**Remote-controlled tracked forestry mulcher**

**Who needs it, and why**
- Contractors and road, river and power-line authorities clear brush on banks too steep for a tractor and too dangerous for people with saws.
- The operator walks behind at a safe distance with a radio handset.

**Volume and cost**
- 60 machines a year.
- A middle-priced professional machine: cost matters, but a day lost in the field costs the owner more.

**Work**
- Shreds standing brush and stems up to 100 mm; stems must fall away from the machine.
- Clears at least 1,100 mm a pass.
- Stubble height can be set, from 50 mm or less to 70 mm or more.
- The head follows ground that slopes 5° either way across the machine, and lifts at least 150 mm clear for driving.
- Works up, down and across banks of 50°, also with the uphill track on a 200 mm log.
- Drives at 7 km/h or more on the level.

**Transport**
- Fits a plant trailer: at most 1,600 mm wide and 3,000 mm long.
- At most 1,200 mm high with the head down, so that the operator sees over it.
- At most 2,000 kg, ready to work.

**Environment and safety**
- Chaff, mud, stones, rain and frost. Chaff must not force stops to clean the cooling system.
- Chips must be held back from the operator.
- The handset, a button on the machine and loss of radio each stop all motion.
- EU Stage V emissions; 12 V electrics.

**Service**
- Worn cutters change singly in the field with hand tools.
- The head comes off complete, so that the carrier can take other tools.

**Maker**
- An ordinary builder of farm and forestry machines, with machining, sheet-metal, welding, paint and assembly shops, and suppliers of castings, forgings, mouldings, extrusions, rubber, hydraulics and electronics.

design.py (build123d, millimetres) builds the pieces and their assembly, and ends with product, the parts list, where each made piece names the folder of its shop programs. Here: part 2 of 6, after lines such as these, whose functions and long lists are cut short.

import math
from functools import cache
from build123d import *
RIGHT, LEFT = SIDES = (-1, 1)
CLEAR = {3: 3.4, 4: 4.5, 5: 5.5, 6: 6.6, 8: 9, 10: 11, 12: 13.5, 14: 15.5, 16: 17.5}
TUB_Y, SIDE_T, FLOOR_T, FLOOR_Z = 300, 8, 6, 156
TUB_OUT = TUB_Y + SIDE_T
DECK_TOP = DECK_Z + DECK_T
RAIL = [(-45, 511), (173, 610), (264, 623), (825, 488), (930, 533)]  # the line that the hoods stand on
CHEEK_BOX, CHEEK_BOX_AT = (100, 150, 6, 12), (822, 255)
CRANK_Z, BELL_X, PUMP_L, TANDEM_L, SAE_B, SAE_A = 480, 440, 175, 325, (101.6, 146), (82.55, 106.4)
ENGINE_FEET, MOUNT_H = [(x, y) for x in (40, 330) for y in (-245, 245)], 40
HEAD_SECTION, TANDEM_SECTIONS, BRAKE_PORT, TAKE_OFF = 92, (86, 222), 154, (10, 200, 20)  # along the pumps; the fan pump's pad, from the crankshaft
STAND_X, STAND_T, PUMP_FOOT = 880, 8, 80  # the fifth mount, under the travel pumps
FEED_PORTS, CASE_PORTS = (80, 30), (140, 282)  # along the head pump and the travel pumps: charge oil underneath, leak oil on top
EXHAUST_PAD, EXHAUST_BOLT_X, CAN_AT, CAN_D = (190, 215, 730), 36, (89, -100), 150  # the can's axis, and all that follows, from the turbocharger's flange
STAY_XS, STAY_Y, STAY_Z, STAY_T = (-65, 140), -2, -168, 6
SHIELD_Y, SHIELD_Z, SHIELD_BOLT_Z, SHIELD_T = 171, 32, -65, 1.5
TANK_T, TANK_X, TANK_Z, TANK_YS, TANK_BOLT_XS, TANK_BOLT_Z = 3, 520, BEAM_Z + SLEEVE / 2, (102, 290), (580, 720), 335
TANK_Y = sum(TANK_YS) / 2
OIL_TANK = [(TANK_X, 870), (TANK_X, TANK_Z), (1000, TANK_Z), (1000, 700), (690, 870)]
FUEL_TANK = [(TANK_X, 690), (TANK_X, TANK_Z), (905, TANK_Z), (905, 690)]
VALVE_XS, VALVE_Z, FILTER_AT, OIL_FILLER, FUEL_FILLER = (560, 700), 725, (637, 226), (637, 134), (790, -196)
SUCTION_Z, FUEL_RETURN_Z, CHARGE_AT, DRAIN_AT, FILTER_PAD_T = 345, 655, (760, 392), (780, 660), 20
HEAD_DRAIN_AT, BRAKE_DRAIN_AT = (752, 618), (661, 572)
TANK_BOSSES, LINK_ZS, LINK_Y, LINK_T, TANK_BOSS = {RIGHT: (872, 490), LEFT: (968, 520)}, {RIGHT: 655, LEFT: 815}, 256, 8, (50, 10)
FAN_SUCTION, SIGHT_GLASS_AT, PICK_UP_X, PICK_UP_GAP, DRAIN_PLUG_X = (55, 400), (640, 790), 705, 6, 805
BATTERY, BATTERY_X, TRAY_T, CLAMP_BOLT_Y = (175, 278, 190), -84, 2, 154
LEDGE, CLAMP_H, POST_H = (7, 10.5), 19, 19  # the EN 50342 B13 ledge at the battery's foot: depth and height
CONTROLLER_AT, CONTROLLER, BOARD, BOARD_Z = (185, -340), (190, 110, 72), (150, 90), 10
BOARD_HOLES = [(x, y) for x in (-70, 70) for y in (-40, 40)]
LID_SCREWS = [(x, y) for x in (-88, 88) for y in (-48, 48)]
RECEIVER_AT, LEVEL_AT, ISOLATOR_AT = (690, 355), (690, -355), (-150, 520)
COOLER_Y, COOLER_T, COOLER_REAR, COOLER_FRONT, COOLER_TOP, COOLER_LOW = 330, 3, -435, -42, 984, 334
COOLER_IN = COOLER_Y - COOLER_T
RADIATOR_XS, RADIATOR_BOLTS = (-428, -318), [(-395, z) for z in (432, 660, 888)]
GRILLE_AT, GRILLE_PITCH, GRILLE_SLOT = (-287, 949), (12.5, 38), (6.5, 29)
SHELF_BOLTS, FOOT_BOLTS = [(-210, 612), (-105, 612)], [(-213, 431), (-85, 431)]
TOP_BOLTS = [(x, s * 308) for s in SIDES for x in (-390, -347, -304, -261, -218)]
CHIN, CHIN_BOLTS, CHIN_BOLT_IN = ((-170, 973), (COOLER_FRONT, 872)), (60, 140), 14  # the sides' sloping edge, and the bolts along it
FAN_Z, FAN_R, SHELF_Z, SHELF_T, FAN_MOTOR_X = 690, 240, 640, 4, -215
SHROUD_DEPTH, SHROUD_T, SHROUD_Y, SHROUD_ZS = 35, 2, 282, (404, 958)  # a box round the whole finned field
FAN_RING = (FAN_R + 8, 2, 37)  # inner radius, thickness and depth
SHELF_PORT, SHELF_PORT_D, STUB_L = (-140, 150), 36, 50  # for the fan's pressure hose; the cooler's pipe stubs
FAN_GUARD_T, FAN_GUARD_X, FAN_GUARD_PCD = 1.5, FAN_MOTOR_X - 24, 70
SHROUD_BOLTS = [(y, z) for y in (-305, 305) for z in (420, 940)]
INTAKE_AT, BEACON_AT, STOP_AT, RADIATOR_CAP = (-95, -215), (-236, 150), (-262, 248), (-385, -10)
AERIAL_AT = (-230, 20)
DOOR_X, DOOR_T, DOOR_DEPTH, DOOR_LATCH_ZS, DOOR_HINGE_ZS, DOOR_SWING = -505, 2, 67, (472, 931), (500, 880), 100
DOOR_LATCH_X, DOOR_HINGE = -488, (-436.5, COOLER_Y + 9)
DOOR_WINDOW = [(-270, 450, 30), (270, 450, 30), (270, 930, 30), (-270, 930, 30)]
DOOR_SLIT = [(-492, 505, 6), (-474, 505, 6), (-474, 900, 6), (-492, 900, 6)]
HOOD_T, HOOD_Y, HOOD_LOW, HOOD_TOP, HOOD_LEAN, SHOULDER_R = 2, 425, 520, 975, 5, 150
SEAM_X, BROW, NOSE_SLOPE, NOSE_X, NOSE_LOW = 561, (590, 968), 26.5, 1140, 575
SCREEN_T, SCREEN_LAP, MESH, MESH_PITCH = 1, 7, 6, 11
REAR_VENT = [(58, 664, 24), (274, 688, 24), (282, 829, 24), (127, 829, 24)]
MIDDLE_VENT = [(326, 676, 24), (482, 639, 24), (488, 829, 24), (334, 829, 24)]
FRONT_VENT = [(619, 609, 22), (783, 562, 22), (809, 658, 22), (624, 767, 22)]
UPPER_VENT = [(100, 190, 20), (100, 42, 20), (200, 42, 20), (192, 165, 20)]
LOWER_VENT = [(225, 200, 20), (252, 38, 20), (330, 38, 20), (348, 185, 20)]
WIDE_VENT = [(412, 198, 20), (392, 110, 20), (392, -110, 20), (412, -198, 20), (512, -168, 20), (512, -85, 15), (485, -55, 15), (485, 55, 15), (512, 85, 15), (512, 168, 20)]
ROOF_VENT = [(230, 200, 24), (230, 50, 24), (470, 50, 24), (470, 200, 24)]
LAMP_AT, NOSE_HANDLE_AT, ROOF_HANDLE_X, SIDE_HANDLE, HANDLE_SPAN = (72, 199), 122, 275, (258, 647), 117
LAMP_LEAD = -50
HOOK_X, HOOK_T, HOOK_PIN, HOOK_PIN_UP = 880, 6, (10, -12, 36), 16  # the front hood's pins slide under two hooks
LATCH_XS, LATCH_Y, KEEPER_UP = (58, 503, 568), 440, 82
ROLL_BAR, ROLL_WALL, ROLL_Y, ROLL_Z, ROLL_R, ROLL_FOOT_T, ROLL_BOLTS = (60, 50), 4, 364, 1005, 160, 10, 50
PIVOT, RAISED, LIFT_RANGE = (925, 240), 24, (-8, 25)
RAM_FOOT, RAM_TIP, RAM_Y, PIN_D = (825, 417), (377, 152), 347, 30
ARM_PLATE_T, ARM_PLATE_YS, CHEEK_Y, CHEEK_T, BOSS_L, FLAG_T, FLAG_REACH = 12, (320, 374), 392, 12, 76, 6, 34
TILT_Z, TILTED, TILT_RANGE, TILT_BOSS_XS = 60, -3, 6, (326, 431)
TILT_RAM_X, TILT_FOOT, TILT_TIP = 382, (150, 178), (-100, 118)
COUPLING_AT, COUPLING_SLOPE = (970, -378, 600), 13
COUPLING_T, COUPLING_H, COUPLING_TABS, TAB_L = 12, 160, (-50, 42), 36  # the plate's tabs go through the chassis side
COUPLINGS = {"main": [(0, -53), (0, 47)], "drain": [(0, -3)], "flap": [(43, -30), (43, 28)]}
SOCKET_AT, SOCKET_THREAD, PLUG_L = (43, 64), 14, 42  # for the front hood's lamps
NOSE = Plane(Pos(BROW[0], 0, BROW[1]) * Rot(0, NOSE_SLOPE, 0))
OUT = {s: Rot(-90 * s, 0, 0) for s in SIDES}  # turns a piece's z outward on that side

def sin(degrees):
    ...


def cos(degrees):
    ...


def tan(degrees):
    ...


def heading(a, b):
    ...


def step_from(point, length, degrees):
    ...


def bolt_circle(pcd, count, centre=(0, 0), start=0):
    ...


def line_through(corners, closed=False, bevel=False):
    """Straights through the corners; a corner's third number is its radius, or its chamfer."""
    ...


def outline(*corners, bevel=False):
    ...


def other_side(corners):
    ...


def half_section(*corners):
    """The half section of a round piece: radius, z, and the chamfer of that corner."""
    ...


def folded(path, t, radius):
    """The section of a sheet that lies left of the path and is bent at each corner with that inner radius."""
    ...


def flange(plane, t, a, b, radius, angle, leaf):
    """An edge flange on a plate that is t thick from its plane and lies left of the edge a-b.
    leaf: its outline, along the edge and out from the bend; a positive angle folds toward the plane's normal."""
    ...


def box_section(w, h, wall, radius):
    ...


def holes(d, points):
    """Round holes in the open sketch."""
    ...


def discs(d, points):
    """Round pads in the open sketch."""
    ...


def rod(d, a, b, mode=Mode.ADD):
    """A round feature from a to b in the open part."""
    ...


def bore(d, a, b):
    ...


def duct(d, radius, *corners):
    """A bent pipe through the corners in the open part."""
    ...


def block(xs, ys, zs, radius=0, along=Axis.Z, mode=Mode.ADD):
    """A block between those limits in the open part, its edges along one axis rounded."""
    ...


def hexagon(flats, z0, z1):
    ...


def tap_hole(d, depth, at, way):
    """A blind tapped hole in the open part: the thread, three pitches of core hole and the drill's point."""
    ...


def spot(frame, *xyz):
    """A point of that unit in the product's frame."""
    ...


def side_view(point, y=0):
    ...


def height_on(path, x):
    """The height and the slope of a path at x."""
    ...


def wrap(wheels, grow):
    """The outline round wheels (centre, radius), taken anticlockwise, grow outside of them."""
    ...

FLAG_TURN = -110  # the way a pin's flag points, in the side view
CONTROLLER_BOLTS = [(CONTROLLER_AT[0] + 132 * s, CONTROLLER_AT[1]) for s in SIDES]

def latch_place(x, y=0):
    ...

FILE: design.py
def make_cheek():
    with BuildPart() as cheek:
        with BuildSketch(Plane.XZ):
            add(outline((766, 380, 30), (766, 168, 16), (960, 175, 30), (985, 255, 40), (845, 470, 30), (790, 440, 30)))
            holes(PIN_D, [PIVOT, RAM_FOOT])
            holes(8, [step_from(p, FLAG_REACH, FLAG_TURN) for p in (PIVOT, RAM_FOOT)])
        extrude(amount=CHEEK_T / 2, both=True)
    return cheek.part


CHEEK_GAP = CHEEK_Y - CHEEK_T / 2 - TUB_OUT


def make_cheek_box():
    """Takes the couple between the lift's pivot and its cylinder from the cheek to the chassis."""
    with BuildPart() as box:
        extrude(box_section(*CHEEK_BOX), CHEEK_GAP)
    return box.part


def make_cooler_lug():
    with BuildPart() as lug:
        with BuildSketch(Plane.XZ):
            add(outline((-235, DECK_TOP), (-63, DECK_TOP), (-63, 452, 12), (-235, 452, 12)))
            holes(8, FOOT_BOLTS)
        extrude(amount=4, both=True)
    return lug.part


COUPLING_THREAD, COUPLING_SIZES = {"main": 30, "drain": 22, "flap": 14}, {"main": (42, 300), "drain": (32, 215), "flap": (22, 130)}


def make_coupling_plate():
    edge = -TUB_OUT - COUPLING_AT[1]
    with BuildPart() as plate:
        with BuildSketch(Plane.YZ):
            add(outline((-25, -COUPLING_H / 2, 20), (edge, -COUPLING_H / 2), (edge, COUPLING_H / 2), (-25, COUPLING_H / 2, 32)))
            with Locations(*[(edge, z) for z in COUPLING_TABS]):
                Rectangle(2 * SIDE_T, TAB_L)
            for kind, places in COUPLINGS.items():
                holes(COUPLING_THREAD[kind] + 0.6, places)
            holes(SOCKET_THREAD + 0.6, [SOCKET_AT])
        extrude(amount=-COUPLING_T)
    return plate.part


def make_coupling(kind):
    """A flat-face quick coupling on a bulkhead stem, plugged, with the hose's ferrule; the plate's face is z = 0."""
    d, length = COUPLING_SIZES[kind]
    stem = COUPLING_THREAD[kind] / 2
    rows = [(0.88, 0.06), (0.88, 0.26), (1, 0.27), (1, 0.31), (0.93, 0.32), (1, 0.33), (1, 0.42), (0.9, 0.43), (0.9, 0.66), (0.66, 0.67), (0.66, 0.8), (0.86, 0.81), (0.86, 1)]
    with BuildPart() as coupling:
        revolve(half_section((0, -48), (stem, -48, 1), (stem, 0.06 * length), *[(d / 2 * r, length * z) for r, z in rows], (0, length)), Axis.Z)
        hexagon(0.9 * d + 2, 0, 0.06 * length)
        hexagon(0.8 * d, 0.7 * length, 0.78 * length)
    return coupling.part


def make_lamp_socket():
    """M12 x 1, IEC 61076-2-101; the plate's face is z = 0."""
    with BuildPart() as socket:
        revolve(half_section((0, -24), (SOCKET_THREAD / 2, -24, 1), (SOCKET_THREAD / 2, 0), (6, 0), (6, 14, 0.5), (0, 14)), Axis.Z)
        hexagon(19, 0, 4)
    return socket.part


def make_lamp_plug():
    with BuildPart() as plug:
        revolve(half_section((6, 0), (9, 0, 1), (9, 14, 1), (8, 14), (8, PLUG_L, 2), (0, PLUG_L), (0, 10), (6, 10)), Axis.Z)
    return plug.part


def make_bulkhead_nut(kind):
    with BuildPart() as nut:
        hexagon(COUPLING_THREAD[kind] + 7, 0, 9)
        Hole(COUPLING_THREAD[kind] / 2)
    return nut.part


# ---------------------------------------------------------------- power pack
ENGINE_PULLEYS, PULLEY_X = [((0, 0), 70), ((165, 130), 30), ((0, 170), 50)], -68  # crankshaft, alternator and water pump
BELT_GUARD = [(-80, -78), (38, -87), (206, 108), (206, 168), (15, 232), (-60, 232)]
BELT_GUARD_X, BELT_GUARD_T, BELT_GUARD_POSTS = -74, 2, [(-25, 95), (95, 115), (-64, -64)]
AIR_INLET = (280, INTAKE_AT[1], 285)
STAY_BOLTS = [(EXHAUST_PAD[0] + x, EXHAUST_PAD[1] + STAY_Y, EXHAUST_PAD[2] + STAY_Z - CRANK_Z) for x in STAY_XS]


def make_engine():
    """Three cylinders, flywheel forward; the origin is on the crankshaft."""
    feet = DECK_TOP + MOUNT_H - CRANK_Z
    with BuildPart() as engine:
        block((10, 340), (-125, 125), (-192, -100), 30)  # sump
        block((-30, 372), (-130, 130), (-100, 215), 18)  # crankcase
        block((-20, 340), (-105, 115), (215, 330), 14)  # cylinder head
        block((-5, 325), (-75, 85), (330, 392), 28)  # rocker cover
        rod(44, (60, 0, 392), (60, 0, 412))  # oil filler
        rod(370, (370, 0, 0), (BELL_X, 0, 0))  # flywheel housing with an SAE B pad
        rod(125, (-30, 165, 130), (105, 165, 130))  # alternator
        for centre, r in ENGINE_PULLEYS:
            rod(2 * r, (PULLEY_X, *centre), (-30, *centre))
        with BuildSketch(Plane.YZ.offset(PULLEY_X + 8)):  # V-belt
            add(Face(wrap(ENGINE_PULLEYS, 1)))
            add(Face(wrap(ENGINE_PULLEYS, -7)), mode=Mode.SUBTRACT)
        extrude(amount=12)
        for post in BELT_GUARD_POSTS:
            rod(16, (BELT_GUARD_X, *post), (-30, *post))
            bore(8, (BELT_GUARD_X, *post), (BELT_GUARD_X + 18, *post))
        rod(90, (170, 170, 20), (372, 170, 20))  # starter
        rod(80, (150, -120, 30), (150, -225, 30))  # oil filter
        rod(60, (20, -128, 275), (310, -128, 275))  # intake manifold
        block((100, 280), (-165, -125), (95, 200), 8, Axis.Y)  # engine controller
        rod(56, (30, 135, 255), (220, 135, 255))  # exhaust manifold
        rod(110, (145, 150, 250), (235, 150, 250))  # the turbocharger's turbine
        rod(50, (235, 150, 250), (240, 150, 250))
        rod(104, (240, 150, 250), (285, 150, 250))  # its compressor
        duct(50, 40, AIR_INLET, (335, AIR_INLET[1], AIR_INLET[2]), (335, AIR_INLET[1], 425), (335, 150, 425), (335, 150, 250), (280, 150, 250))  # air duct to the compressor's eye
        duct(44, 40, (262, 165, 270), (262, 165, 425), (262, -140, 425), (262, -140, 280))  # charge pipe from the compressor to the intake manifold
        block((142, 238), (150, EXHAUST_PAD[1]), (EXHAUST_PAD[2] - CRANK_Z - 30, EXHAUST_PAD[2] - CRANK_Z + 30), 8, Axis.Y)
        rod(38, (-62, -55, 290), (-10, -55, 290))  # thermostat
        x, y, z = TAKE_OFF
        block((-30, x), (125, y + 68), (z - 52, z + 52), 20, Axis.X)  # side take-off with an SAE A pad
        bore(SAE_A[0] + 0.1, TAKE_OFF, (x - 8, y, z))
        bore(22.3, TAKE_OFF, (x - 34, y, z))
        for s in SIDES:
            bore(10, (x, y + s * SAE_A[1] / 2, z), (x - 22, y + s * SAE_A[1] / 2, z))
        for x, y, z in STAY_BOLTS:  # lugs for the exhaust
            block((x - 15, x + 15), (125, y + 14), (z - 14, z), 4)
            bore(8, (x, y, z), (x, y, z - 14))
        for x, y in ENGINE_FEET:
            block((x - 32, x + 32), (math.copysign(120, y), y + math.copysign(30, y)), (feet, feet + 10), 10)
            bore(CLEAR[10], (x, y, feet), (x, y, feet + 10))
        bore(SAE_B[0] + 0.1, (BELL_X, 0, 0), (BELL_X - 11, 0, 0))
        bore(22.3, (BELL_X, 0, 0), (BELL_X - 45, 0, 0))
        for s in SIDES:
            bore(12, (BELL_X, s * SAE_B[1] / 2, 0), (BELL_X - 24, s * SAE_B[1] / 2, 0))
            bore(10, (EXHAUST_PAD[0] + EXHAUST_BOLT_X * s, EXHAUST_PAD[1], EXHAUST_PAD[2] - CRANK_Z), (EXHAUST_PAD[0] + EXHAUST_BOLT_X * s, EXHAUST_PAD[1] - 20, EXHAUST_PAD[2] - CRANK_Z))
    return engine.part


def make_belt_guard():
    """A tray over the engine's belt and pulleys; its rim comes within 3 of the crankcase."""
    plane, rim = Plane.YZ.offset(BELT_GUARD_X - BELT_GUARD_T), 39
    with BuildPart() as guard:
        with BuildSketch(plane):
            add(outline(*BELT_GUARD))
            holes(CLEAR[8], BELT_GUARD_POSTS)
        extrude(amount=BELT_GUARD_T)
        for a, b in zip(BELT_GUARD, BELT_GUARD[1:] + BELT_GUARD[:1]):
            a, b = step_from(a, 0.5, heading(a, b)), step_from(b, 0.5, heading(b, a))
            add(flange(plane, BELT_GUARD_T, a, b, 2, 90, [(0, 0), (math.dist(a, b), 0), (math.dist(a, b), rim), (0, rim)]))
    return guard.part


def make_engine_mount():
    with BuildPart() as mount:
        revolve(half_section((0, -20), (5, -20), (5, 0), (30, 0), (30, 4), (26, 12), (26, MOUNT_H - 12), (30, MOUNT_H - 4), (30, MOUNT_H), (5, MOUNT_H), (5, MOUNT_H - 14), (0, MOUNT_H - 14)), Axis.Z)
    return mount.part


SHIELD_POSTS = [post for x in STAY_XS for post in (Pos(x, SHIELD_Y, SHIELD_BOLT_Z) * OUT[LEFT], Pos(x, CAN_AT[0], SHIELD_Z))]


def make_exhaust():
    """Catalyst and particulate filter in a lagged jacket, on two stays; the origin is on the turbocharger's flange."""
    y, z = CAN_AT
    tail = (-265, 47, 235)
    with BuildPart() as exhaust:
        block((-48, 48), (0, 10), (-30, 30), 8, Axis.Y)
        for k in range(5):  # bellows
            rod(46, (0, 24 + 7 * k, 0), (0, 28 + 7 * k, 0))
        rod(38, (0, 10, 0), (0, y, 0))
        rod(48, (0, y, 26), (0, y, -60))
        rod(CAN_D, (-130, y, z), (190, y, z))
        for x in STAY_XS:
            rod(CAN_D + 6, (x - 14, y, z), (x + 14, y, z))
            block((x - 13, x + 13), (STAY_Y - 12, y), (STAY_Z, STAY_Z + STAY_T))
            bore(CLEAR[8], (x, STAY_Y, STAY_Z), (x, STAY_Y, STAY_Z + STAY_T))
        for post in SHIELD_POSTS:
            rod(14, post.position, spot(post, 0, 0, -60))
            bore(6, post.position, spot(post, 0, 0, -12))
        duct(54, 60, (-125, tail[1], -90), (*tail[:2], -90), (*tail[:2], 150))  # lagged tail pipe
        rod(44, (*tail[:2], 150), tail)
        bore(38, tail, (*tail[:2], 160))
        cap = Pos(*tail) * Pos(24, 0, 2) * Rot(0, 25, 0)  # rain cap
        rod(50, spot(cap, -24, 0, 0), spot(cap, -24, 0, 2))
        block((tail[0] + 20, tail[0] + 28), (tail[1] - 6, tail[1] + 6), (tail[2] - 14, tail[2] + 6))
        for s in SIDES:
            bore(CLEAR[10], (EXHAUST_BOLT_X * s, 0, 0), (EXHAUST_BOLT_X * s, 10, 0))
    return exhaust.part


def make_heat_shield():
    """Stands off the can, between it and the hood, and roofs it against chaff."""
    with BuildPart() as shield:
        extrude(Plane.YZ.offset(-145) * folded([(14, SHIELD_Z), (SHIELD_Y - 45, SHIELD_Z), (SHIELD_Y, SHIELD_Z - 45), (SHIELD_Y, -185)], SHIELD_T, 3), 350, dir=(1, 0, 0))
        for post in SHIELD_POSTS:
            bore(CLEAR[6], post.position, spot(post, 0, 0, SHIELD_T))
    return shield.part


def two_bolt_flange(sae, z0, z1, turn, hole):
    """An SAE J744 two-bolt flange in the open part."""
    ears = bolt_circle(sae[1], 2, start=turn)
    with BuildSketch(Plane.XY.offset(z0)) as face:
        add(Face(wrap([(ears[0], 14), (step_from((0, 0), 1, turn + 90), sae[0] / 2 + 9), (ears[1], 14), (step_from((0, 0), 1, turn - 90), sae[0] / 2 + 9)], 0)))
        holes(hole, ears)
    extrude(face.sketch, z1 - z0)


PUMP_FOOT_AT = STAND_X - BELL_X - PUMP_L


def make_piston_pump(length, rear, sections):
    """A closed-circuit pump along z from its SAE B face, with a through drive."""
    with BuildPart() as pump:
        rod(SAE_B[0], (0, 0, -9), (0, 0, 0))
        rod(22.2, (0, 0, -41), (0, 0, 0))  # 13-tooth spline
        two_bolt_flange(SAE_B, 0, 16, 0, CLEAR[12])
        block((-56, 56), (-56, 56), (16, length - 20), 16)
        for z in sections:  # servo, solenoids and ports
            block((-38, 38), (50, 88), (z - 32, z + 32), 8, Axis.Y)
            rod(34, (-78, 102, z), (78, 102, z))
            for s in SIDES:  # the head pump's ports face right, the others down
                rod(30, (0, 28 * s, 45), (-66, 28 * s, 45)) if len(sections) == 1 else rod(30, (28 * s, 0, z), (28 * s, -68, z))
        feed, case = (ports[len(sections) - 1] for ports in (FEED_PORTS, CASE_PORTS))
        rod(24, (0, -50, feed), (0, -60, feed))
        rod(28, (22, 50, case), (22, 62, case))
        if len(sections) == 2:
            rod(36, (56, -10, length - 38), (74, -10, length - 38))  # the charge pump's inlet
            bore(16, (0, -56, BRAKE_PORT), (0, -40, BRAKE_PORT))  # and its gallery
            rod(44, (0, -56, PUMP_FOOT_AT), (0, -PUMP_FOOT, PUMP_FOOT_AT))
            bore(10, (0, -PUMP_FOOT, PUMP_FOOT_AT), (0, 22 - PUMP_FOOT, PUMP_FOOT_AT))
        two_bolt_flange(rear, length - 20, length, 0, 12 if rear is SAE_B else 10)
        bore(rear[0] + 0.1, (0, 0, length), (0, 0, length - 11))
        bore(22.3, (0, 0, length), (0, 0, length - 45))
    return pump.part


def make_gear_pump():
    with BuildPart() as pump:
        rod(SAE_A[0], (0, 0, -6), (0, 0, 0))
        rod(22.2, (0, 0, -30), (0, 0, 0))
        two_bolt_flange(SAE_A, 0, 12, 0, CLEAR[10])
        block((-40, 40), (-58, 42), (12, 74), 22)
    return pump.part


def make_brake_valve():
    """Screws into the charge gallery at z = 0. Powered, it opens both brakes; dead, it lets their oil go to the tank and the springs apply them."""
    with BuildPart() as valve:
        rod(16, (0, 0, -14), (0, 0, 0))
        block((-22, 22), (-22, 22), (0, 36), 4)
        rod(32, (-22, 0, 19), (-70, 0, 19))
        rod(18, (22, 0, 19), (28, 0, 19))  # its tank port
    return valve.part


def make_tank_side(corners, ports=()):
    with BuildPart() as side:
        with BuildSketch(Plane.XZ):
            add(outline(*corners))
            if ports:
                holes(26, ports)
        extrude(amount=TANK_T / 2, both=True)
    return side.part


def make_oil_tank_side():
    return make_tank_side(OIL_TANK, [SIGHT_GLASS_AT])


def make_oil_tank_port_side():
    return make_tank_side(OIL_TANK, [CHARGE_AT, DRAIN_AT, HEAD_DRAIN_AT, BRAKE_DRAIN_AT])


def make_fuel_tank_side():
    return make_tank_side(FUEL_TANK)


TANK_W, FILTER_BOLT_Y = TANK_YS[1] - TANK_YS[0] - 2 * TANK_T, 44


def make_tank_floor(tank, ports):
    with BuildPart() as floor:
        extrude(Plane.XZ * folded([(tank[0][0], tank[0][1] - TANK_T), tank[1], tank[2]], TANK_T, 4), TANK_W / 2, both=True)
        for y, z in ports:
            bore(26, (TANK_X, y, z), (TANK_X + TANK_T, y, z))
        bore(26, (DRAIN_PLUG_X, 0, TANK_Z), (DRAIN_PLUG_X, 0, TANK_Z + TANK_T))
    return floor.part


def make_oil_tank_floor():
    return make_tank_floor(OIL_TANK, [(0, SUCTION_Z), FAN_SUCTION])


def make_fuel_tank_floor():
    return make_tank_floor(FUEL_TANK, [(0, FUEL_RETURN_Z)])


def make_tank_top(tank, openings):
    with BuildPart() as top:
        extrude(Plane.XZ * folded([(tank[2][0], TANK_Z + TANK_T), *tank[3:], tank[0]], TANK_T, 4), TANK_W / 2, both=True)
        for d, x, y in openings:
            bore(d, (x, y, tank[0][1]), (x, y, tank[0][1] - TANK_T))
    return top.part


def pad_holes(x, y):
    return [(64, x, y), *[(CLEAR[6], x, y + s * FILTER_BOLT_Y) for s in SIDES]]


def make_oil_tank_top():
    return make_tank_top(OIL_TANK, [*pad_holes(FILTER_AT[0], FILTER_AT[1] - TANK_Y), (40, OIL_FILLER[0], OIL_FILLER[1] - TANK_Y)])


def make_fuel_tank_top():
    return make_tank_top(FUEL_TANK, [*pad_holes(PICK_UP_X, 0), (40, FUEL_FILLER[0], 0)])


def make_tank_pad():
    with BuildPart() as pad:
        with BuildSketch(Plane.XZ):
            RectangleRounded(TANK_BOLT_XS[1] - TANK_BOLT_XS[0] + 60, 56, 8)
            holes(8, [(s * (TANK_BOLT_XS[1] - TANK_BOLT_XS[0]) / 2, 0) for s in SIDES])
        extrude(amount=5, both=True)
    return pad.part


def make_tank_boss():
    with BuildPart() as boss:
        with BuildSketch():
            Circle(TANK_BOSS[0] / 2)
            holes(8, [(0, 0)])
        extrude(amount=TANK_BOSS[1])
    return boss.part


def make_tank_link():
    """From the tank, at the origin, to the roll bar, where a slot takes up the weldments' tolerance."""
    span = ROLL_Y - LINK_Y
    with BuildPart() as link:
        with BuildSketch():
            SlotCenterPoint((span / 2, 0), (span, 0), 36)
            holes(CLEAR[8], [(0, 0)])
            with Locations((span, 0)):
                SlotCenterToCenter(4, CLEAR[8], mode=Mode.SUBTRACT)
        extrude(amount=LINK_T)
    return link.part


def make_link_post():
    """Welded on the roll bar's back; the link lies on z = 0."""
    length = SEAM_X - ROLL_BAR[0] / 2 - TANK_X + TANK_BOSS[1]
    with BuildPart() as post:
        revolve(half_section((0, -length), (14, -length, 1), (14, 0, 1), (0, 0)), Axis.Z)
        tap_hole(8, 11, (0, 0, 0), (0, 0, -1))
    return post.part


def make_filter_pad():
    """Welded tight under a tank's top, round its cleaning opening; its threads are blind, so that nothing passes the O-ring."""
    with BuildPart() as pad:
        with BuildSketch():
            RectangleRounded(94, 116, 20)
            holes(64, [(0, 0)])
        extrude(amount=-FILTER_PAD_T)
        for s in SIDES:
            tap_hole(6, 11, (0, s * FILTER_BOLT_Y, 0), (0, 0, -1))
    return pad.part


def make_filler():
    with BuildPart() as filler:
        revolve(half_section((17, -3), (19.8, -3), (19.8, 0), (25, 0), (25, 24), (33, 24), (33, 48, 5), (0, 48), (0, 40), (17, 40)), Axis.Z)
    return filler.part


def make_tank_elbow(outlet, way, strainer=0):
    # A strainer's gauze is left open at its end
    with BuildPart() as boss:
        revolve(half_section((0, -3 - strainer), (12.8, -3 - strainer), (12.8, 0), (17, 0), (17, 44, 2), (0, 44)), Axis.Z)
        rod(outlet, (0, 0, 27), (30, 0, 27))
        bore(19, (0, 0, -3 - strainer), (0, 0, 38))
        bore(way, (0, 0, 27), (30, 0, 27))
    return boss.part


def make_tank_plug(height):
    """A weld-on boss with its drain plug or its sight glass."""
    with BuildPart() as plug:
        revolve(half_section((0, -3), (12.8, -3), (12.8, 0), (18, 0), (18, height, 1), (0, height)), Axis.Z)
        hexagon(27, height, height + 8)
    return plug.part


def filter_flange():
    """In the open part; it covers a tank's cleaning opening."""
    block((-40, 40), (-54, 54), (0, 8), 30)
    for s in SIDES:
        bore(CLEAR[6], (0, s * FILTER_BOLT_Y, 0), (0, s * FILTER_BOLT_Y, 8))


def make_fuel_pick_up():
    """Draws from the middle of the tank's floor, so that it stays covered on a bank down to the last 2 l."""
    foot = TANK_Z + TANK_T + PICK_UP_GAP - FUEL_TANK[0][1]
    with BuildPart() as unit:
        filter_flange()
        rod(56, (0, 0, 8), (0, 0, 26))
        rod(12, (-14, 0, 17), (-44, 0, 17))
        rod(10, (-14, 0, 0), (-14, 0, foot))
        rod(28, (12, 0, 0), (12, 0, foot + 6))  # level sender
        bore(7, (-14, 0, 21), (-14, 0, foot))
        bore(7, (-14, 0, 17), (-44, 0, 17))
    return unit.part


def make_return_filter():
    with BuildPart() as body:
        filter_flange()
        rod(62, (0, 0, -170), (0, 0, 0))
        rod(70, (0, 0, 8), (0, 0, 38))
        hexagon(30, 38, 46)
    return body.part


REGULATORS, REDUCER = [(46 * k - 115, -112) for k in range(6)], (-23, -66)  # in the valve block's top

def make_valve_block():
    """Six solenoid sections with lock and port relief valves, and the lift's float valve, on a mounting face at y = 0."""
    with BuildPart() as valve:
        block((-90, 90), (-8, 0), (-28, 28), 6, Axis.Y)
        block((-56, 56), (-40, -8), (-28, 28))
        block((-140, 140), (-125, -40), (26, 96), 6, Axis.X)
        block((-56, 56), (-100, -40), (-28, 30))
        for k in range(6):
            rod(32, (-115 + 46 * k, -165, 61), (-115 + 46 * k, -8, 61))
        rod(32, (69, -82, 96), (69, -82, 146))
        for s in SIDES:
            bore(CLEAR[8], (70 * s, 0, 0), (70 * s, -8, 0))
        bore(16, (140, -82, 55), (124, -82, 55))
        for x, y in [*REGULATORS, REDUCER]:
            bore(14, (x, y, 96), (x, y, 80))
    return valve.part


def make_cartridge():
    """A screw-in valve with its setting screw and lock nut."""
    with BuildPart() as cartridge:
        rod(14, (0, 0, -14), (0, 0, 0))
        hexagon(19, 0, 14)
        hexagon(13, 14, 20)
        rod(8, (0, 0, 20), (0, 0, 32))
    return cartridge.part


def make_accumulator():
    with BuildPart() as accumulator:
        revolve(Plane.XZ * outline((0, -14), (8, -14), (8, 0), (16, 0), (16, 14), (42, 14, 24), (42, 104, 32), (0, 104)), Axis.Z)
    return accumulator.part


BATTERY_POSTS = [(-55, -105), (-55, 105)]


def make_battery():
    with BuildPart() as battery:
        Box(*BATTERY, align=(Align.CENTER, Align.CENTER, Align.MIN))
        fillet(battery.edges(), 6)
        for s in SIDES:
            block((-70, 70), (s * (BATTERY[1] / 2 - LEDGE[0]), s * BATTERY[1]), (LEDGE[1], 150), mode=Mode.SUBTRACT)
        for x, y in BATTERY_POSTS:
            block((x - 40, x + 30), (y - 35, y + 35), (BATTERY[2] - POST_H, BATTERY[2]), mode=Mode.SUBTRACT)
            rod(18, (x, y, BATTERY[2] - POST_H), (x, y, BATTERY[2]))
    return battery.part


def make_terminal():
    """A post clamp in its insulating cover."""
    with BuildPart() as terminal:
        block((-24, 20), (-20, 20), (0, POST_H + 5), 8)
        bore(18, (0, 0, 0), (0, 0, POST_H))
    return terminal.part


def make_battery_tray():
    x = BATTERY[0] / 2 + 0.2 + TRAY_T
    with BuildPart() as tray:
        extrude(Plane.XZ * folded([(-x, 20), (-x, 0), (x, 0), (x, 20)], TRAY_T, 3), BATTERY[1] / 2 - 4, both=True)
    return tray.part


def make_battery_clamp():
    """Holds the battery down by its ledge, far below the posts; its bolt is at the origin and its heel on the floor, to +y."""
    end, ledge = BATTERY[1] / 2 - CLAMP_BOLT_Y, TRAY_T + LEDGE[1]
    with BuildPart() as clamp:
        with BuildSketch(Plane.YZ):
            add(outline((end + 0.5, 0), (20, 0), (20, CLAMP_H, 5), (end - LEDGE[0] + 0.5, CLAMP_H, 2), (end - LEDGE[0] + 0.5, ledge), (end + 0.5, ledge)))
        extrude(amount=30, both=True)
        Hole(CLEAR[8] / 2)
    return clamp.part


GLAND_SIZES = {12: (15, 12, 16.7, 22, 6.6), 16: (19, 15.2, 21.2, 25, 10.2)}  # by the thread: across flats, neck, cap, height and bore
GLAND_PITCH, GLAND_WALL = 28, 8
# Each cable has a gland of its own, M12 up to 6.5 across and M16 up to 10: the box's end, the column and the row, and the thread
GLANDS = {"Plus": (-1, 1, 2, 12), "Minus": (-1, 1, 1, 12), "Stop button": (-1, 0, 2, 16), "Engine": (-1, -1, 2, 16), "Beacon": (-1, -1, 1, 12),
          "Pumps": (1, 1, 2, 16), "Receiver": (1, 1, 1, 12), "Valves": (1, 0, 2, 16), "Lamps": (1, 0, 1, 12), "Inclinometer": (1, -1, 2, 12), "Fuel level": (1, -1, 1, 12)}
PLUGS = {"Supply": (-64, 31), "Stop button": (-66, 10), "Engine": (-66, -3), "Beacon": (-66, -25), "Valves": (3, 1.5), "Pumps": (45, 1.5),
         "Lamps": (69, -5), "Fuel level": (68.5, -14), "Receiver": (69, 25), "Inclinometer": (69, -27)}  # where each stands on the board


def gland_place(cable):
    end, column, row, _ = GLANDS[cable]
    return Pos(end * CONTROLLER[0] / 2, column * GLAND_PITCH, row * GLAND_PITCH) * Rot(0, 90 * end, 0)


def make_gland(d):
    flats, neck, cap, height, way = GLAND_SIZES[d]
    with BuildPart() as gland:
        revolve(half_section((0, -8), (d / 2, -8), (d / 2, 0), (neck / 2, 0), (neck / 2, 5.5), (cap / 2, 5.5), (cap / 2, height - 6), (neck / 2, height), (0, height)), Axis.Z)
        hexagon(flats, 0, 3.5)
        Hole(way / 2)
    return gland.part


def make_controller_box():
    x, y, h = CONTROLLER[0] / 2, CONTROLLER[1] / 2, CONTROLLER[2]
    with BuildPart() as box:
        block((-x, x), (-y, y), (0, h), 7)
        block((-x + GLAND_WALL, x - GLAND_WALL), (-y + 3, y - 3), (3, h), 4, mode=Mode.SUBTRACT)
        for px, py in LID_SCREWS:
            rod(11, (px, py, 3), (px, py, h))
            bore(4, (px, py, h), (px, py, h - 14))
        for px, py in BOARD_HOLES:
            rod(7, (px, py, 3), (px, py, BOARD_Z))
            bore(3, (px, py, BOARD_Z), (px, py, 3))
        for px, py in CONTROLLER_BOLTS:
            px, py = px - CONTROLLER_AT[0], py - CONTROLLER_AT[1]
            block((0.68 * px, 1.09 * px), (py - 14, py + 14), (0, 3), 3)
            rod(16, (px, py, 0), (px, py, 4))
            bore(CLEAR[6], (px, py, 0), (px, py, 4))
        for cable, (*_, d) in GLANDS.items():  # tapped entries in both ends
            bore(d, gland_place(cable).position, spot(gland_place(cable), 0, 0, -GLAND_WALL))
    return box.part


def make_controller_lid():
    with BuildPart() as lid:
        with BuildSketch():
            RectangleRounded(*CONTROLLER[:2], 7)
            holes(CLEAR[4], LID_SCREWS)
        extrude(amount=4)
    return lid.part


def make_controller_board():
    with BuildPart() as board:
        with BuildSketch():
            Rectangle(*BOARD)
            holes(3.2, BOARD_HOLES)
            holes(3, [(PLUGS["Supply"][0] + s * 6.2, PLUGS["Supply"][1] - 6) for s in SIDES])  # the supply header's pegs
        extrude(amount=1.6)
    return board.part


def make_sealed_unit(length, width, height, span, aerial=False):
    """The radio receiver and the inclinometer: a potted case on a foot with two holes."""
    with BuildPart() as unit:
        block((-length / 2, length / 2), (-span / 2 - 9, span / 2 + 9), (0, 4), 8)
        block((-length / 2, length / 2), (-width / 2, width / 2), (4, height), 8)
        rod(16, (0, 0, height), (0, 0, height + 14))
        if aerial:
            rod(9, (length / 2 - 14, 0, height), (length / 2 - 14, 0, height + 12))  # its socket
        for s in SIDES:
            bore(CLEAR[6], (0, s * span / 2, 0), (0, s * span / 2, 4))
    return unit.part


def make_panel_switch(knob, height):
    """The stop button and the battery switch, on a 22 mm stem; the panel's face is z = 0."""
    with BuildPart() as switch:
        revolve(half_section((0, -44), (11, -44, 1), (11, 0), (15, 0), (15, 8), (9, 8), (9, height - 12), (knob / 2, height - 12), (knob / 2, height, 5), (0, height)), Axis.Z)
    return switch.part


def make_aerial():
    """Outside the steel hoods, on a 22 mm stem."""
    with BuildPart() as aerial:
        revolve(half_section((0, -18), (11, -18, 1), (11, 0), (24, 0), (24, 14, 6), (0, 14)), Axis.Z)
    return aerial.part


# ---------------------------------------------------------------- cooler pack
CHIN_HOLES = [step_from(step_from(CHIN[0], run, heading(*CHIN)), CHIN_BOLT_IN, heading(*CHIN) - 90) for run in CHIN_BOLTS]


@cache
def make_cooler_side_right():
    (corner, chin), top = CHIN, CHIN[0][1]
    grid = [(k, row, GRILLE_AT[0] + GRILLE_PITCH[0] * k, GRILLE_AT[1] - GRILLE_PITCH[1] * row) for k in range(16) for row in range(16)]
    slots = [(x, z) for k, row, x, z in grid if (k < 5 or row < 9) and z + 30 < top + (x - corner[0]) * tan(heading(corner, chin))
             and all(abs(x - u) > 12 or abs(z - v) > 24 for u, v in CHIN_HOLES)]
    with BuildPart() as panel:
        with BuildSketch(Plane.XZ):
            add(outline((COOLER_REAR, COOLER_LOW, 8), (COOLER_FRONT, COOLER_LOW, 8), (*chin, 12), corner, (COOLER_REAR, top)))
            with Locations(*slots):
                Rectangle(*GRILLE_SLOT, mode=Mode.SUBTRACT)
            holes(CLEAR[10], RADIATOR_BOLTS)
            holes(CLEAR[8], SHELF_BOLTS + FOOT_BOLTS)
            holes(CLEAR[6], CHIN_HOLES)
            holes(CLEAR[5], [(DOOR_LATCH_X + KEEPER_UP - 12, z) for z in DOOR_LATCH_ZS])
        extrude(amount=COOLER_T)
        length = corner[0] - COOLER_REAR
        add(flange(Plane.XZ, COOLER_T, corner, (COOLER_REAR, top), COOLER_T + 1, -90, [(0, 0), (length, 0), (length, 28), (12, 28)]))
        for x, y in TOP_BOLTS[:len(TOP_BOLTS) // 2]:
            bore(CLEAR[6], (x, y + COOLER_IN, COOLER_TOP), (x, y + COOLER_IN, top + COOLER_T))
    return panel.part


def make_cooler_side_left():
    with BuildPart() as panel:
        add(mirror(make_cooler_side_right().solid(), Plane.XZ, mode=Mode.PRIVATE))
        bore(22.5, side_view(ISOLATOR_AT), side_view(ISOLATOR_AT, COOLER_T))
    return panel.part


def make_chin_strip():
    """A slotted angle inside a cooler side, which is at y = 0; x runs along its sloping edge."""
    span = CHIN_BOLTS[1] - CHIN_BOLTS[0]
    with BuildPart() as strip:
        extrude(Plane.YZ * folded([(35, 0), (0, 0), (0, -CHIN_BOLT_IN - 14)], 2, 2), span / 2 + 16, both=True)
        with BuildSketch():
            with Locations((0, 20)):
                with GridLocations(GRILLE_PITCH[0], 0, 8, 1):
                    Rectangle(GRILLE_SLOT[0], 18)
        extrude(amount=-2, mode=Mode.SUBTRACT)
        for s in SIDES:
            bore(CLEAR[6], (s * span / 2, 0, -CHIN_BOLT_IN), (s * span / 2, 2, -CHIN_BOLT_IN))
    return strip.part


def make_cooler_top():
    with BuildPart() as top:
        with BuildSketch():
            add(outline((COOLER_REAR, -320), (-205, -320), (-205, 320), (COOLER_REAR, 320)))
            holes(CLEAR[6], TOP_BOLTS)
            holes(56, [RADIATOR_CAP])
            holes(22.5, [BEACON_AT, STOP_AT, AERIAL_AT])
        extrude(amount=-4)
    return top.part


RADIATOR_PORTS = [(-130, 934), (-235, 436), (130, 934), (235, 436)]


def make_radiator():
    """Water and oil side by side, with open clog-resistant fins."""
    top = COOLER_TOP - 20
    with BuildPart() as radiator:
        block(RADIATOR_XS, (-COOLER_IN + 7, COOLER_IN - 7), (DECK_TOP, top), 8, Axis.X)
        with BuildSketch(Plane.YZ.offset(RADIATOR_XS[0])):
            with Locations((0, FAN_Z)):
                with GridLocations(14, 0, 39, 1):
                    Rectangle(7, 460)
        extrude(amount=RADIATOR_XS[1] - RADIATOR_XS[0], mode=Mode.SUBTRACT)
        rod(36, (*RADIATOR_CAP, top), (*RADIATOR_CAP, 1000))
        rod(50, (*RADIATOR_CAP, 1000), (*RADIATOR_CAP, 1018))
        for s in SIDES:
            for x, z in RADIATOR_BOLTS:
                rod(26, (x, s * COOLER_IN, z), (x, s * (COOLER_IN - 8), z))
                bore(10, (x, s * COOLER_IN, z), (x, s * (COOLER_IN - 22), z))
        for y, z in SHROUD_BOLTS:
            bore(8, (RADIATOR_XS[1], y, z), (RADIATOR_XS[1] - 18, y, z))
        for y, z in RADIATOR_PORTS:
            rod(32, (RADIATOR_XS[1], y, z), (RADIATOR_XS[1] + STUB_L, y, z))
    return radiator.part


def make_shroud():
    """Stands off the core, whose face is x = 0, so that the fan draws through its corners too."""
    low, high = SHROUD_ZS
    half = [(0, COOLER_IN - 7), (0, SHROUD_Y), (SHROUD_DEPTH, SHROUD_Y)]
    width, rim = 2 * SHROUD_Y - 5, SHROUD_DEPTH - 2.5
    with BuildPart() as shroud:
        extrude(Plane.XY.offset(low) * folded(half + other_side(half[::-1]), SHROUD_T, 2), high - low, dir=(0, 0, 1))
        for a, b in (((-width / 2, low), (width / 2, low)), ((width / 2, high), (-width / 2, high))):
            add(flange(Plane.YZ.offset(SHROUD_DEPTH), SHROUD_T, a, b, 2, -90, [(0, 0), (width, 0), (width, rim), (0, rim)]))
        with BuildSketch(Plane.YZ):
            discs(2 * FAN_R + 12, [(0, FAN_Z)])
            discs(CLEAR[8], SHROUD_BOLTS)
            discs(36, RADIATOR_PORTS)
        extrude(amount=SHROUD_DEPTH + SHROUD_T, mode=Mode.SUBTRACT)
    return shroud.part


def make_fan_ring():
    with BuildPart() as ring:
        with BuildSketch(Plane.XZ):
            with Locations((FAN_RING[0], 0)):
                Rectangle(*FAN_RING[1:], align=Align.MIN)
        revolve(axis=Axis.Z)
    return ring.part


def make_fan_guard():
    slots = [(13 * i, 57 * (j + 0.5)) for i in range(-18, 19) for j in range(-4, 4)]
    with BuildPart() as guard:
        with BuildSketch():
            Circle(FAN_RING[0] + FAN_RING[1])
            with Locations(*[(x, y) for x, y in slots if math.hypot(x, abs(y) - 25) > 54 and math.hypot(x, abs(y) + 25) < FAN_R]):
                Rectangle(8, 50, mode=Mode.SUBTRACT)
            holes(32, [(0, 0)])
            holes(CLEAR[6], bolt_circle(FAN_GUARD_PCD, 4, start=45))
        extrude(amount=-FAN_GUARD_T)
    return guard.part


def make_fan():
    with BuildPart() as fan:
        revolve(half_section((9, 0), (62, 0, 4), (62, 46, 4), (9, 46)), Axis.Z)
        blade = Solid.make_loft([Pos(r, 0, 23) * Rot(pitch, 0, 0) * Wire.make_rect(w, 4, Plane.YZ) for r, w, pitch in ((50, 50, 42), (FAN_R - 6, 92, 24))], ruled=True)
        add([Rot(0, 0, 360 * k / 8) * blade for k in range(8)])
        block((0, 11.8), (-3, 3), (0, 46), mode=Mode.SUBTRACT)
    return fan.part


FAN_FOOT_BOLTS = [(FAN_MOTOR_X + 45, s * 62) for s in SIDES]
INTAKE_BOLTS = [(INTAKE_AT[0], INTAKE_AT[1] + s * 78) for s in SIDES]


def make_fan_motor():
    """A gear motor on a foot, with its reversing valve on top; its shaft points to -x."""
    foot = SHELF_Z - FAN_Z
    with BuildPart() as motor:
        block((0, 105), (-44, 44), (foot + 6, 44), 18, Axis.X)
        block((10, 80), (-76, 76), (foot, foot + 8), 8)
        rod(86, (-24, 0, 0), (0, 0, 0))
        rod(36, (75, 0, 44), (75, 0, 100))
        for y, z in bolt_circle(FAN_GUARD_PCD, 4, start=45):
            bore(6, (-24, y, z), (-10, y, z))
        bore(18.1, (-24, 0, 0), (40, 0, 0))
        for x, y in FAN_FOOT_BOLTS:
            bore(CLEAR[8], (x - FAN_MOTOR_X, y, foot), (x - FAN_MOTOR_X, y, foot + 8))
    return motor.part


def make_fan_shaft():
    with BuildPart() as shaft:
        rod(18, (-88, 0, 0), (40, 0, 0))
        rod(26, (-43, 0, 0), (-25, 0, 0))
        block((-84, -46), (0, 11.7), (-3, 3))  # DIN 6885 key
        bore(8, (-88, 0, 0), (-68, 0, 0))
    return shaft.part


def make_fan_shelf():
    with BuildPart() as shelf:
        path = [(COOLER_IN, 594), (COOLER_IN, SHELF_Z), (-COOLER_IN, SHELF_Z), (-COOLER_IN, 594)]
        extrude(Plane.YZ.offset(-230) * folded(path, SHELF_T, 4), 182, dir=(1, 0, 0))
        block((-88, 0), (-120, 300), (SHELF_Z - SHELF_T, SHELF_Z), 12, mode=Mode.SUBTRACT)
        for x, y in FAN_FOOT_BOLTS + INTAKE_BOLTS:
            bore(CLEAR[8], (x, y, SHELF_Z), (x, y, SHELF_Z - SHELF_T))
        for x, z in SHELF_BOLTS:
            bore(CLEAR[8], (x, -COOLER_IN, z), (x, COOLER_IN, z))
        bore(SHELF_PORT_D, (*SHELF_PORT, SHELF_Z), (*SHELF_PORT, SHELF_Z - SHELF_T))
    return shelf.part


def make_shelf_grommet():
    """The shelf's top is z = 0."""
    seat, inside = SHELF_PORT_D / 2, SHELF_PORT_D / 2 - 4
    with BuildPart() as grommet:
        revolve(half_section((inside, 3), (seat + 4, 3, 1), (seat + 4, 0), (seat, 0), (seat, -SHELF_T), (seat + 1, -SHELF_T), (seat - 1, -SHELF_T - 3), (inside, -SHELF_T - 3)), Axis.Z)
    return grommet.part


def make_air_cleaner():
    with BuildPart() as cleaner:
        block((-30, 30), (-90, 90), (0, 5), 12)
        revolve(half_section((0, 5), (62, 5, 4), (62, 170, 14), (45, 170), (45, 275), (0, 275)), Axis.Z)
        rod(50, (0, 0, 125), (80, 0, 125))
        for s in SIDES:
            bore(CLEAR[8], (0, 78 * s, 0), (0, 78 * s, 5))
    return cleaner.part


def make_pre_cleaner():
    with BuildPart() as cleaner:
        revolve(Plane.XZ * outline((45, 0), (50, 0), (50, 28), (66, 34), (66, 72), (84, 78), (84, 96), (101, 98), (101, 104), (98, 106), (98, 182, 8), (12, 187), (10, 194), (5, 194), (5, 205), (0, 205), (0, 45), (45, 45)), Axis.Z)
        block((44, 62), (-14, 14), (6, 20), 3)  # band clamp
        bore(90, (0, 0, 0), (0, 0, 45))
        with Locations((0, 0, 87)):
            with PolarLocations(84, 36):
                Box(8, 6, 12, mode=Mode.SUBTRACT)
    return cleaner.part


def make_beacon():
    with BuildPart() as beacon:
        revolve(half_section((0, -18), (11, -18, 1), (11, 0), (22, 0), (18, 18), (58, 24), (58, 38, 3), (30, 38), (30, 64), (54, 64), (54, 76, 4), (0, 81)), Axis.Z)
    return beacon.part


def make_door():
    low, top, y, r = 398, COOLER_TOP - 4, COOLER_Y - 4, 2
    plane, out = Plane.YZ.offset(DOOR_X), DOOR_DEPTH - 4
    with BuildPart() as door:
        with BuildSketch(plane):
            add(outline((-y, low), (y, low), (y, top), (-y, top)))
            add(outline(*DOOR_WINDOW), mode=Mode.SUBTRACT)
        extrude(amount=DOOR_T)
        h = top - low - 4
        add(flange(plane, DOOR_T, (y, low + 2), (y, top - 2), r, 90, [(0, 0), (h, 0), (h, out), (-62, out), (-62, out - 6), (0, 8)]))
        add(flange(plane, DOOR_T, (-y, top - 2), (-y, low + 2), r, 90, [(0, 0), (h, 0), (h, 8), (h + 62, out - 6), (h + 62, out), (0, out)]))
        add(flange(plane, DOOR_T, (y - 2, top), (2 - y, top), r, 90, [(0, 0), (2 * y - 4, 0), (2 * y - 4, out), (0, out)]))
        add(flange(plane, DOOR_T, (2 - y, low), (y - 2, low), r, 45, [(0, 0), (2 * y - 4, 0), (2 * y - 4, 84), (0, 84)]))
        extrude(Plane.XZ * outline(*DOOR_SLIT), COOLER_Y, both=True, mode=Mode.SUBTRACT)
        for z in DOOR_LATCH_ZS:
            bore(CLEAR[6], (DOOR_LATCH_X, -COOLER_Y, z), (DOOR_LATCH_X, DOOR_T - COOLER_Y, z))
    return door.part


def make_hinge_half(pin):
    """One half of a weld-on hinge, 16 x 100; its leaf lies on a panel at y = -9."""
    s = 1 if pin else -1
    with BuildPart() as half:
        rod(16, (0, 0, 0), (0, 0, -50 * s))
        block((3 * s, 24 * s), (-9, -5), (0, -50 * s))
        if pin:
            rod(8, (0, 0, 0), (0, 0, 30))
            rod(10, (0, 0, 30), (0, 0, 33))
        else:
            bore(8.1, (0, 0, 0), (0, 0, 34))
            bore(10.2, (0, 0, 29.8), (0, 0, 34))
    return half.part


def latch_strap(root):
    """The rubber strap of a T-handle latch along z, in the open part."""
    with BuildSketch(Plane.XZ) as section:
        add(outline((0, root), (8, root), (6, 30), (6, KEEPER_UP - 0.5), (12, KEEPER_UP - 0.5), (12, KEEPER_UP + 14, 6), (6, KEEPER_UP + 18), (6, KEEPER_UP + 34), (0, KEEPER_UP + 34)))
    revolve(section.sketch, Axis.Z)
    extrude(Plane.XZ * outline((-30, KEEPER_UP + 22, 3), (-10, KEEPER_UP + 30), (10, KEEPER_UP + 30), (30, KEEPER_UP + 22, 3), (26, KEEPER_UP + 38, 8), (0, KEEPER_UP + 45, 30), (-26, KEEPER_UP + 38, 8)), 7, both=True)


def make_hood_latch():
    """Stands on the rail and leans to +y with the hood."""
    with BuildPart() as strap:
        latch_strap(10)
    with BuildPart() as latch:
        block((-16, 16), (-9, 9), (0, 18), 4, Axis.Z)
        add(Rot(-HOOD_LEAN, 0, 0) * strap.part)
        bore(6, (0, 0, 0), (0, 0, 12))
    return latch.part


def make_door_latch():
    """Swings about x on its anchor's pin."""
    with BuildPart() as latch:
        latch_strap(6)
        rod(18, (-7, 0, 0), (7, 0, 0))
        bore(6.1, (-9, 0, 0), (9, 0, 0))
    return latch.part


def make_latch_anchor():
    """The pin lies along x, 20 from the panel at +y."""
    with BuildPart() as anchor:
        block((-12, 12), (-8, 20), (-10, 10), 3, Axis.X)
        block((-8.5, 8.5), (-8, 10), (-10, 10), mode=Mode.SUBTRACT)
        rod(6, (-12, 0, 0), (12, 0, 0))
        bore(6, (0, 20, 0), (0, 11, 0))
    return anchor.part


def make_keeper():
    """Lies on a panel at z = 0; the strap's knob bears on its +y side."""
    with BuildPart() as keeper:
        block((-14, 14), (-22, 0), (0, 7), 3)
        block((-14, 14), (-4, 0), (0, 32), 4, Axis.Y)
        block((-6.6, 6.6), (-4, 0), (9, 32), mode=Mode.SUBTRACT)
        bore(5, (0, -12, 0), (0, -12, 7))
    return keeper.part


# ---------------------------------------------------------------- hoods and roll bar
def flank(s):
    """The plane of the hoods' side, its normal outward; (x, z) lies at on_flank."""
    return Plane((0, s * HOOD_Y, HOOD_LOW), x_dir=(-s, 0, 0), z_dir=(0, s * cos(HOOD_LEAN), sin(HOOD_LEAN)))


def on_flank(corners, s=RIGHT):
    return [(-s * c[0], (c[1] - HOOD_LOW) / cos(HOOD_LEAN), *c[2:]) for c in corners]


def keeper_place(x, s):
    """On the hood's side, where the knob of the latch at x bears."""
    knob = spot(latch_place(x, s * LATCH_Y) * Rot(s * HOOD_LEAN, 0, 0), 0, 0, KEEPER_UP)
    local = flank(s).to_local_coords(knob)
    return flank(s).location * Pos(local.X, local.Y) * Rot(0, 0, -s * height_on(RAIL, x)[1])


HANDLE_PLACES = [flank(s).location * Pos(*on_flank([SIDE_HANDLE], s)[0]) for s in SIDES] + [Pos(ROOF_HANDLE_X, 0, HOOD_TOP), NOSE.location * Pos(NOSE_HANDLE_AT, 0)]
LAMP_PLACES = [NOSE.location * Pos(LAMP_AT[0], s * LAMP_AT[1]) for s in SIDES]
HOOD_LINE = [(x, z + 0.2) for x, z in RAIL]


@cache
def hood_body(sloping):
    """The solid that a hood wraps: leaning sides, a level or sloping top and round shoulders."""
    low, high = HOOD_LOW - 600, HOOD_TOP + 400
    half = [(HOOD_Y - (z - HOOD_LOW) * tan(HOOD_LEAN), z) for z in (low, high)]
    with BuildPart() as body:
        extrude(Plane.YZ.offset(300 if sloping else -100) * outline(*half, *[(-y, z) for y, z in half[::-1]]), 1000, dir=(1, 0, 0))
        split(bisect_by=NOSE if sloping else Plane.XY.offset(HOOD_TOP), keep=Keep.BOTTOM)
        fillet(body.faces().sort_by(Axis.Z)[-1].edges().filter_by(lambda e: abs(e.center().Y) > 100), SHOULDER_R)
    return body.part


def hood_skin(sloping):
    return [f for f in hood_body(sloping).faces() if f.normal_at().Z > 0.01]


def pierce(plane, corners):
    """A window through the hood's sheet, in the open part."""
    extrude(plane * outline(*corners), 2 * HOOD_T, both=True, mode=Mode.SUBTRACT)


def pierce_round(d, place, x=0, y=0):
    bore(d, spot(place, x, y, HOOD_T), spot(place, x, y, -2 * HOOD_T))


def make_main_hood():
    notch = SEAM_X - ROLL_BAR[0] / 2 - 3
    trim = Solid.extrude(Plane.XZ.offset(500) * outline((-36, height_on(HOOD_LINE, -36)[0]), *HOOD_LINE[1:3], (SEAM_X - 1.5, height_on(HOOD_LINE, SEAM_X - 1.5)[0]),
                                                        (SEAM_X - 1.5, 850), (notch, 868), (notch, 990), (108, 990), (-29, 668, 60)), (0, 1000, 0))
    with BuildPart() as hood:
        thicken([piece for face in hood_skin(False) for piece in (face & trim).faces()], -HOOD_T)
        for s in SIDES:
            pierce(flank(s), on_flank(REAR_VENT, s))
            pierce(flank(s), on_flank(MIDDLE_VENT, s))
            pierce(Plane.XY.offset(HOOD_TOP), ROOF_VENT if s == LEFT else other_side(ROOF_VENT))
            for x in LATCH_XS[:2]:
                pierce_round(CLEAR[5], keeper_place(x, s), 0, -12)
            for place in HANDLE_PLACES[:3]:
                pierce_round(CLEAR[6], place, s * HANDLE_SPAN / 2)
    return hood.part


def nose_prism():
    """In plan the nose is square on the right, where the couplings leave, and bevelled on the left."""
    return Solid.extrude(Plane.XY.offset(400) * outline((400, -500), (NOSE_X, -500), (NOSE_X, 218, 40), (NOSE_X - 282, 500), (400, 500)), (0, 0, 700))


def front_trim():
    notch = SEAM_X + ROLL_BAR[0] / 2 + 3
    side = outline((SEAM_X + 1.5, height_on(HOOD_LINE, SEAM_X + 1.5)[0]), (*HOOD_LINE[3], 16), HOOD_LINE[4], (1000, NOSE_LOW), (1200, NOSE_LOW), (1200, 990), (notch, 990), (notch, 852), (SEAM_X + 1.5, 838))
    couplings = outline((925, 500), (940, 707, 45), (1250, 692), (1250, 500))
    return Solid.extrude(Plane.XZ.offset(500) * side, (0, 1000, 0)) - Solid.extrude(Plane.XZ.offset(510) * couplings, (0, 295, 0))


def make_front_hood():
    trim = front_trim() & nose_prism()
    with BuildPart() as hood:
        thicken([piece for face in hood_skin(True) for piece in (face & trim).faces()], -HOOD_T)
        pierce(NOSE, WIDE_VENT)
        for s, lamp in zip(SIDES, LAMP_PLACES):
            pierce(flank(s), on_flank(FRONT_VENT, s))
            for vent in (UPPER_VENT, LOWER_VENT):
                pierce(NOSE, vent if s == LEFT else other_side(vent))
            pierce_round(CLEAR[5], keeper_place(LATCH_XS[2], s), 0, -12)
            pierce_round(CLEAR[6], HANDLE_PLACES[3], s * HANDLE_SPAN / 2)
            pierce_round(CLEAR[8], lamp)
            pierce_round(10, lamp, LAMP_LEAD)  # the lamp's lead
    return hood.part


def make_nose_plate():
    trim = hood_body(True).solid() & front_trim() & Solid.make_box(400, 715, 500, Plane((900, -215, 500)))
    with BuildPart() as plate:
        thicken([piece for face in nose_prism().faces() if face.normal_at().X > 0.1 for piece in (face & trim).faces()], HOOD_T)
        with BuildSketch(Plane.YZ.offset(NOSE_X)):
            with Locations(*[(s * y, 645) for s in SIDES for y in (105, 155)]):
                SlotOverall(56, 16, rotation=90)
            add(outline((-110, NOSE_LOW - 5), (110, NOSE_LOW - 5), (75, NOSE_LOW + 28, 20), (-75, NOSE_LOW + 28, 20)))
        extrude(amount=2 * HOOD_T, both=True, mode=Mode.SUBTRACT)
    return plate.part


def hook_pin_place(s):
    """Inside the front hood's side, z along the rail."""
    local = flank(s).to_local_coords(spot(latch_place(HOOK_X, s * (HOOD_Y - HOOD_T - HOOK_PIN[0] / 2)), 0, 0, HOOK_PIN_UP))
    return flank(s).location * Pos(local.X, local.Y, -HOOD_T - HOOK_PIN[0] / 2) * Rot(0, 0, -s * height_on(RAIL, HOOK_X)[1]) * Rot(0, -90 * s, 0)


def make_hook_pin():
    d, tip, root = HOOK_PIN
    with BuildPart() as pin:
        rod(d, (0, 0, tip), (0, 0, root))
    return pin.part


def make_hood_hook():
    """Stands on the rail's inner edge and reaches over the pin, to +y."""
    under = HOOK_PIN_UP + HOOK_PIN[0] / 2 + 0.6
    with BuildPart() as hook:
        with BuildSketch(Plane.YZ):
            add(outline((0, 0), (10, 0), (10, under, 2), (19, under), (19, under + 10, 3), (0, under + 10, 6)))
        extrude(amount=HOOK_T / 2, both=True)
    return hook.part


def make_screen(window, mesh=(MESH, MESH), pitch=(MESH_PITCH, MESH_PITCH)):
    clear = outline(*window)
    box, inner = clear.bounding_box(), Face(clear.outer_wire().offset_2d(-2))
    counts = [int(size / p) + 1 for size, p in zip((box.size.X, box.size.Y), pitch)]
    centres = [(box.center().X + (i - (counts[0] - 1) / 2) * pitch[0], box.center().Y + (j - (counts[1] - 1) / 2) * pitch[1]) for i in range(counts[0]) for j in range(counts[1])]
    cells = [Pos(*c) * Wire.make_rect(*mesh) for c in centres if all(inner.is_inside((c[0], c[1] + s * (mesh[1] - mesh[0]) / 2)) for s in SIDES)]
    with BuildPart() as screen:
        extrude(Face(clear.outer_wire().offset_2d(SCREEN_LAP), cells), SCREEN_T / 2, both=True, clean=False)
    return screen.part


def make_rear_screen():
    return make_screen(on_flank(REAR_VENT))


def make_middle_screen():
    return make_screen(on_flank(MIDDLE_VENT))


def make_front_screen():
    return make_screen(on_flank(FRONT_VENT))


def make_upper_screen():
    return make_screen(UPPER_VENT)


def make_lower_screen():
    return make_screen(LOWER_VENT)


def make_wide_screen():
    return make_screen(WIDE_VENT)


def make_roof_screen():
    return make_screen(ROOF_VENT)


def make_door_screen():
    return make_screen(DOOR_WINDOW, (8, 50), (13, 57))


def make_slit_screen():
    return make_screen(DOOR_SLIT)


def make_handle():
    end = HANDLE_SPAN / 2
    with BuildPart() as handle:
        extrude(Plane.XZ * folded([(end + 7, 0), (end + 7, 38), (-end - 7, 38), (-end - 7, 0)], 14, 3), 10, both=True)
        block((7 - end, end - 7), (-10, 10), (10, 30), 4, Axis.Y, Mode.SUBTRACT)
        for s in SIDES:
            bore(6, (s * end, 0, 0), (s * end, 0, 13))
    return handle.part


LAMP_HEAD = Pos(14, 0, 30) * Rot(0, -NOSE_SLOPE + 6, 0)


def make_work_lamp():
    """Stands on its foot on the nose and shines to +x."""
    rows = [(-48, 44, 14), (-30, 92, 32), (0, 112, 42), (24, 116, 44)]
    with BuildPart() as lamp:
        add(LAMP_HEAD * Solid.make_loft([Plane.YZ.offset(x) * outline(*[(a * w / 2, b * h / 2, 0.36 * h) for a, b in ((-1, -1), (1, -1), (1, 1), (-1, 1))]).outer_wire() for x, w, h in rows]))
        block((-14, 14), (-18, 18), (0, 22), 5)
        add(LAMP_HEAD * make_lamp_lens(), mode=Mode.SUBTRACT)
        bore(8, (0, 0, 0), (0, 0, 16))
    return lamp.part


@cache
def make_lamp_lens():
    with BuildPart() as lens:
        block((20, 28), (-50, 50), (-16, 16), 10, Axis.X)
    return lens.part


def make_grommet():
    with BuildPart() as grommet:
        revolve(half_section((2.6, 2), (7, 2, 1), (7, 0), (5, 0), (5, -HOOD_T), (5.7, -HOOD_T), (4.6, -HOOD_T - 3), (2.6, -HOOD_T - 3)), Axis.Z)
    return grommet.part


ROLL_LINE = [(-ROLL_Y, DECK_TOP + ROLL_FOOT_T), (-ROLL_Y, ROLL_Z, ROLL_R), (ROLL_Y, ROLL_Z, ROLL_R), (ROLL_Y, DECK_TOP + ROLL_FOOT_T)]


def make_roll_bar():
    with BuildPart() as bar:
        sweep(Pos(0, *ROLL_LINE[0]) * box_section(*ROLL_BAR, ROLL_WALL, 8), Plane.YZ * line_through(ROLL_LINE))
    return bar.part


def make_roll_bar_foot():
    with BuildPart() as foot:
        with BuildSketch():
            RectangleRounded(2 * ROLL_BOLTS + 36, 70, 8)
            holes(CLEAR[12], [(s * ROLL_BOLTS, 0) for s in SIDES])
            holes(12, [(0, 0)])  # vent
        extrude(amount=ROLL_FOOT_T)
    return foot.part


# ---------------------------------------------------------------- lift and tilt
def lift_span(angle):
    """The lift cylinders' length from pin to pin."""
    return math.dist(RAM_FOOT, step_from(PIVOT, math.hypot(*RAM_TIP), heading((0, 0), RAM_TIP) + angle))


def tilt_span(angle):
    return math.dist(TILT_FOOT, step_from((0, TILT_Z), math.hypot(*TILT_TIP), heading((0, 0), TILT_TIP) + angle))
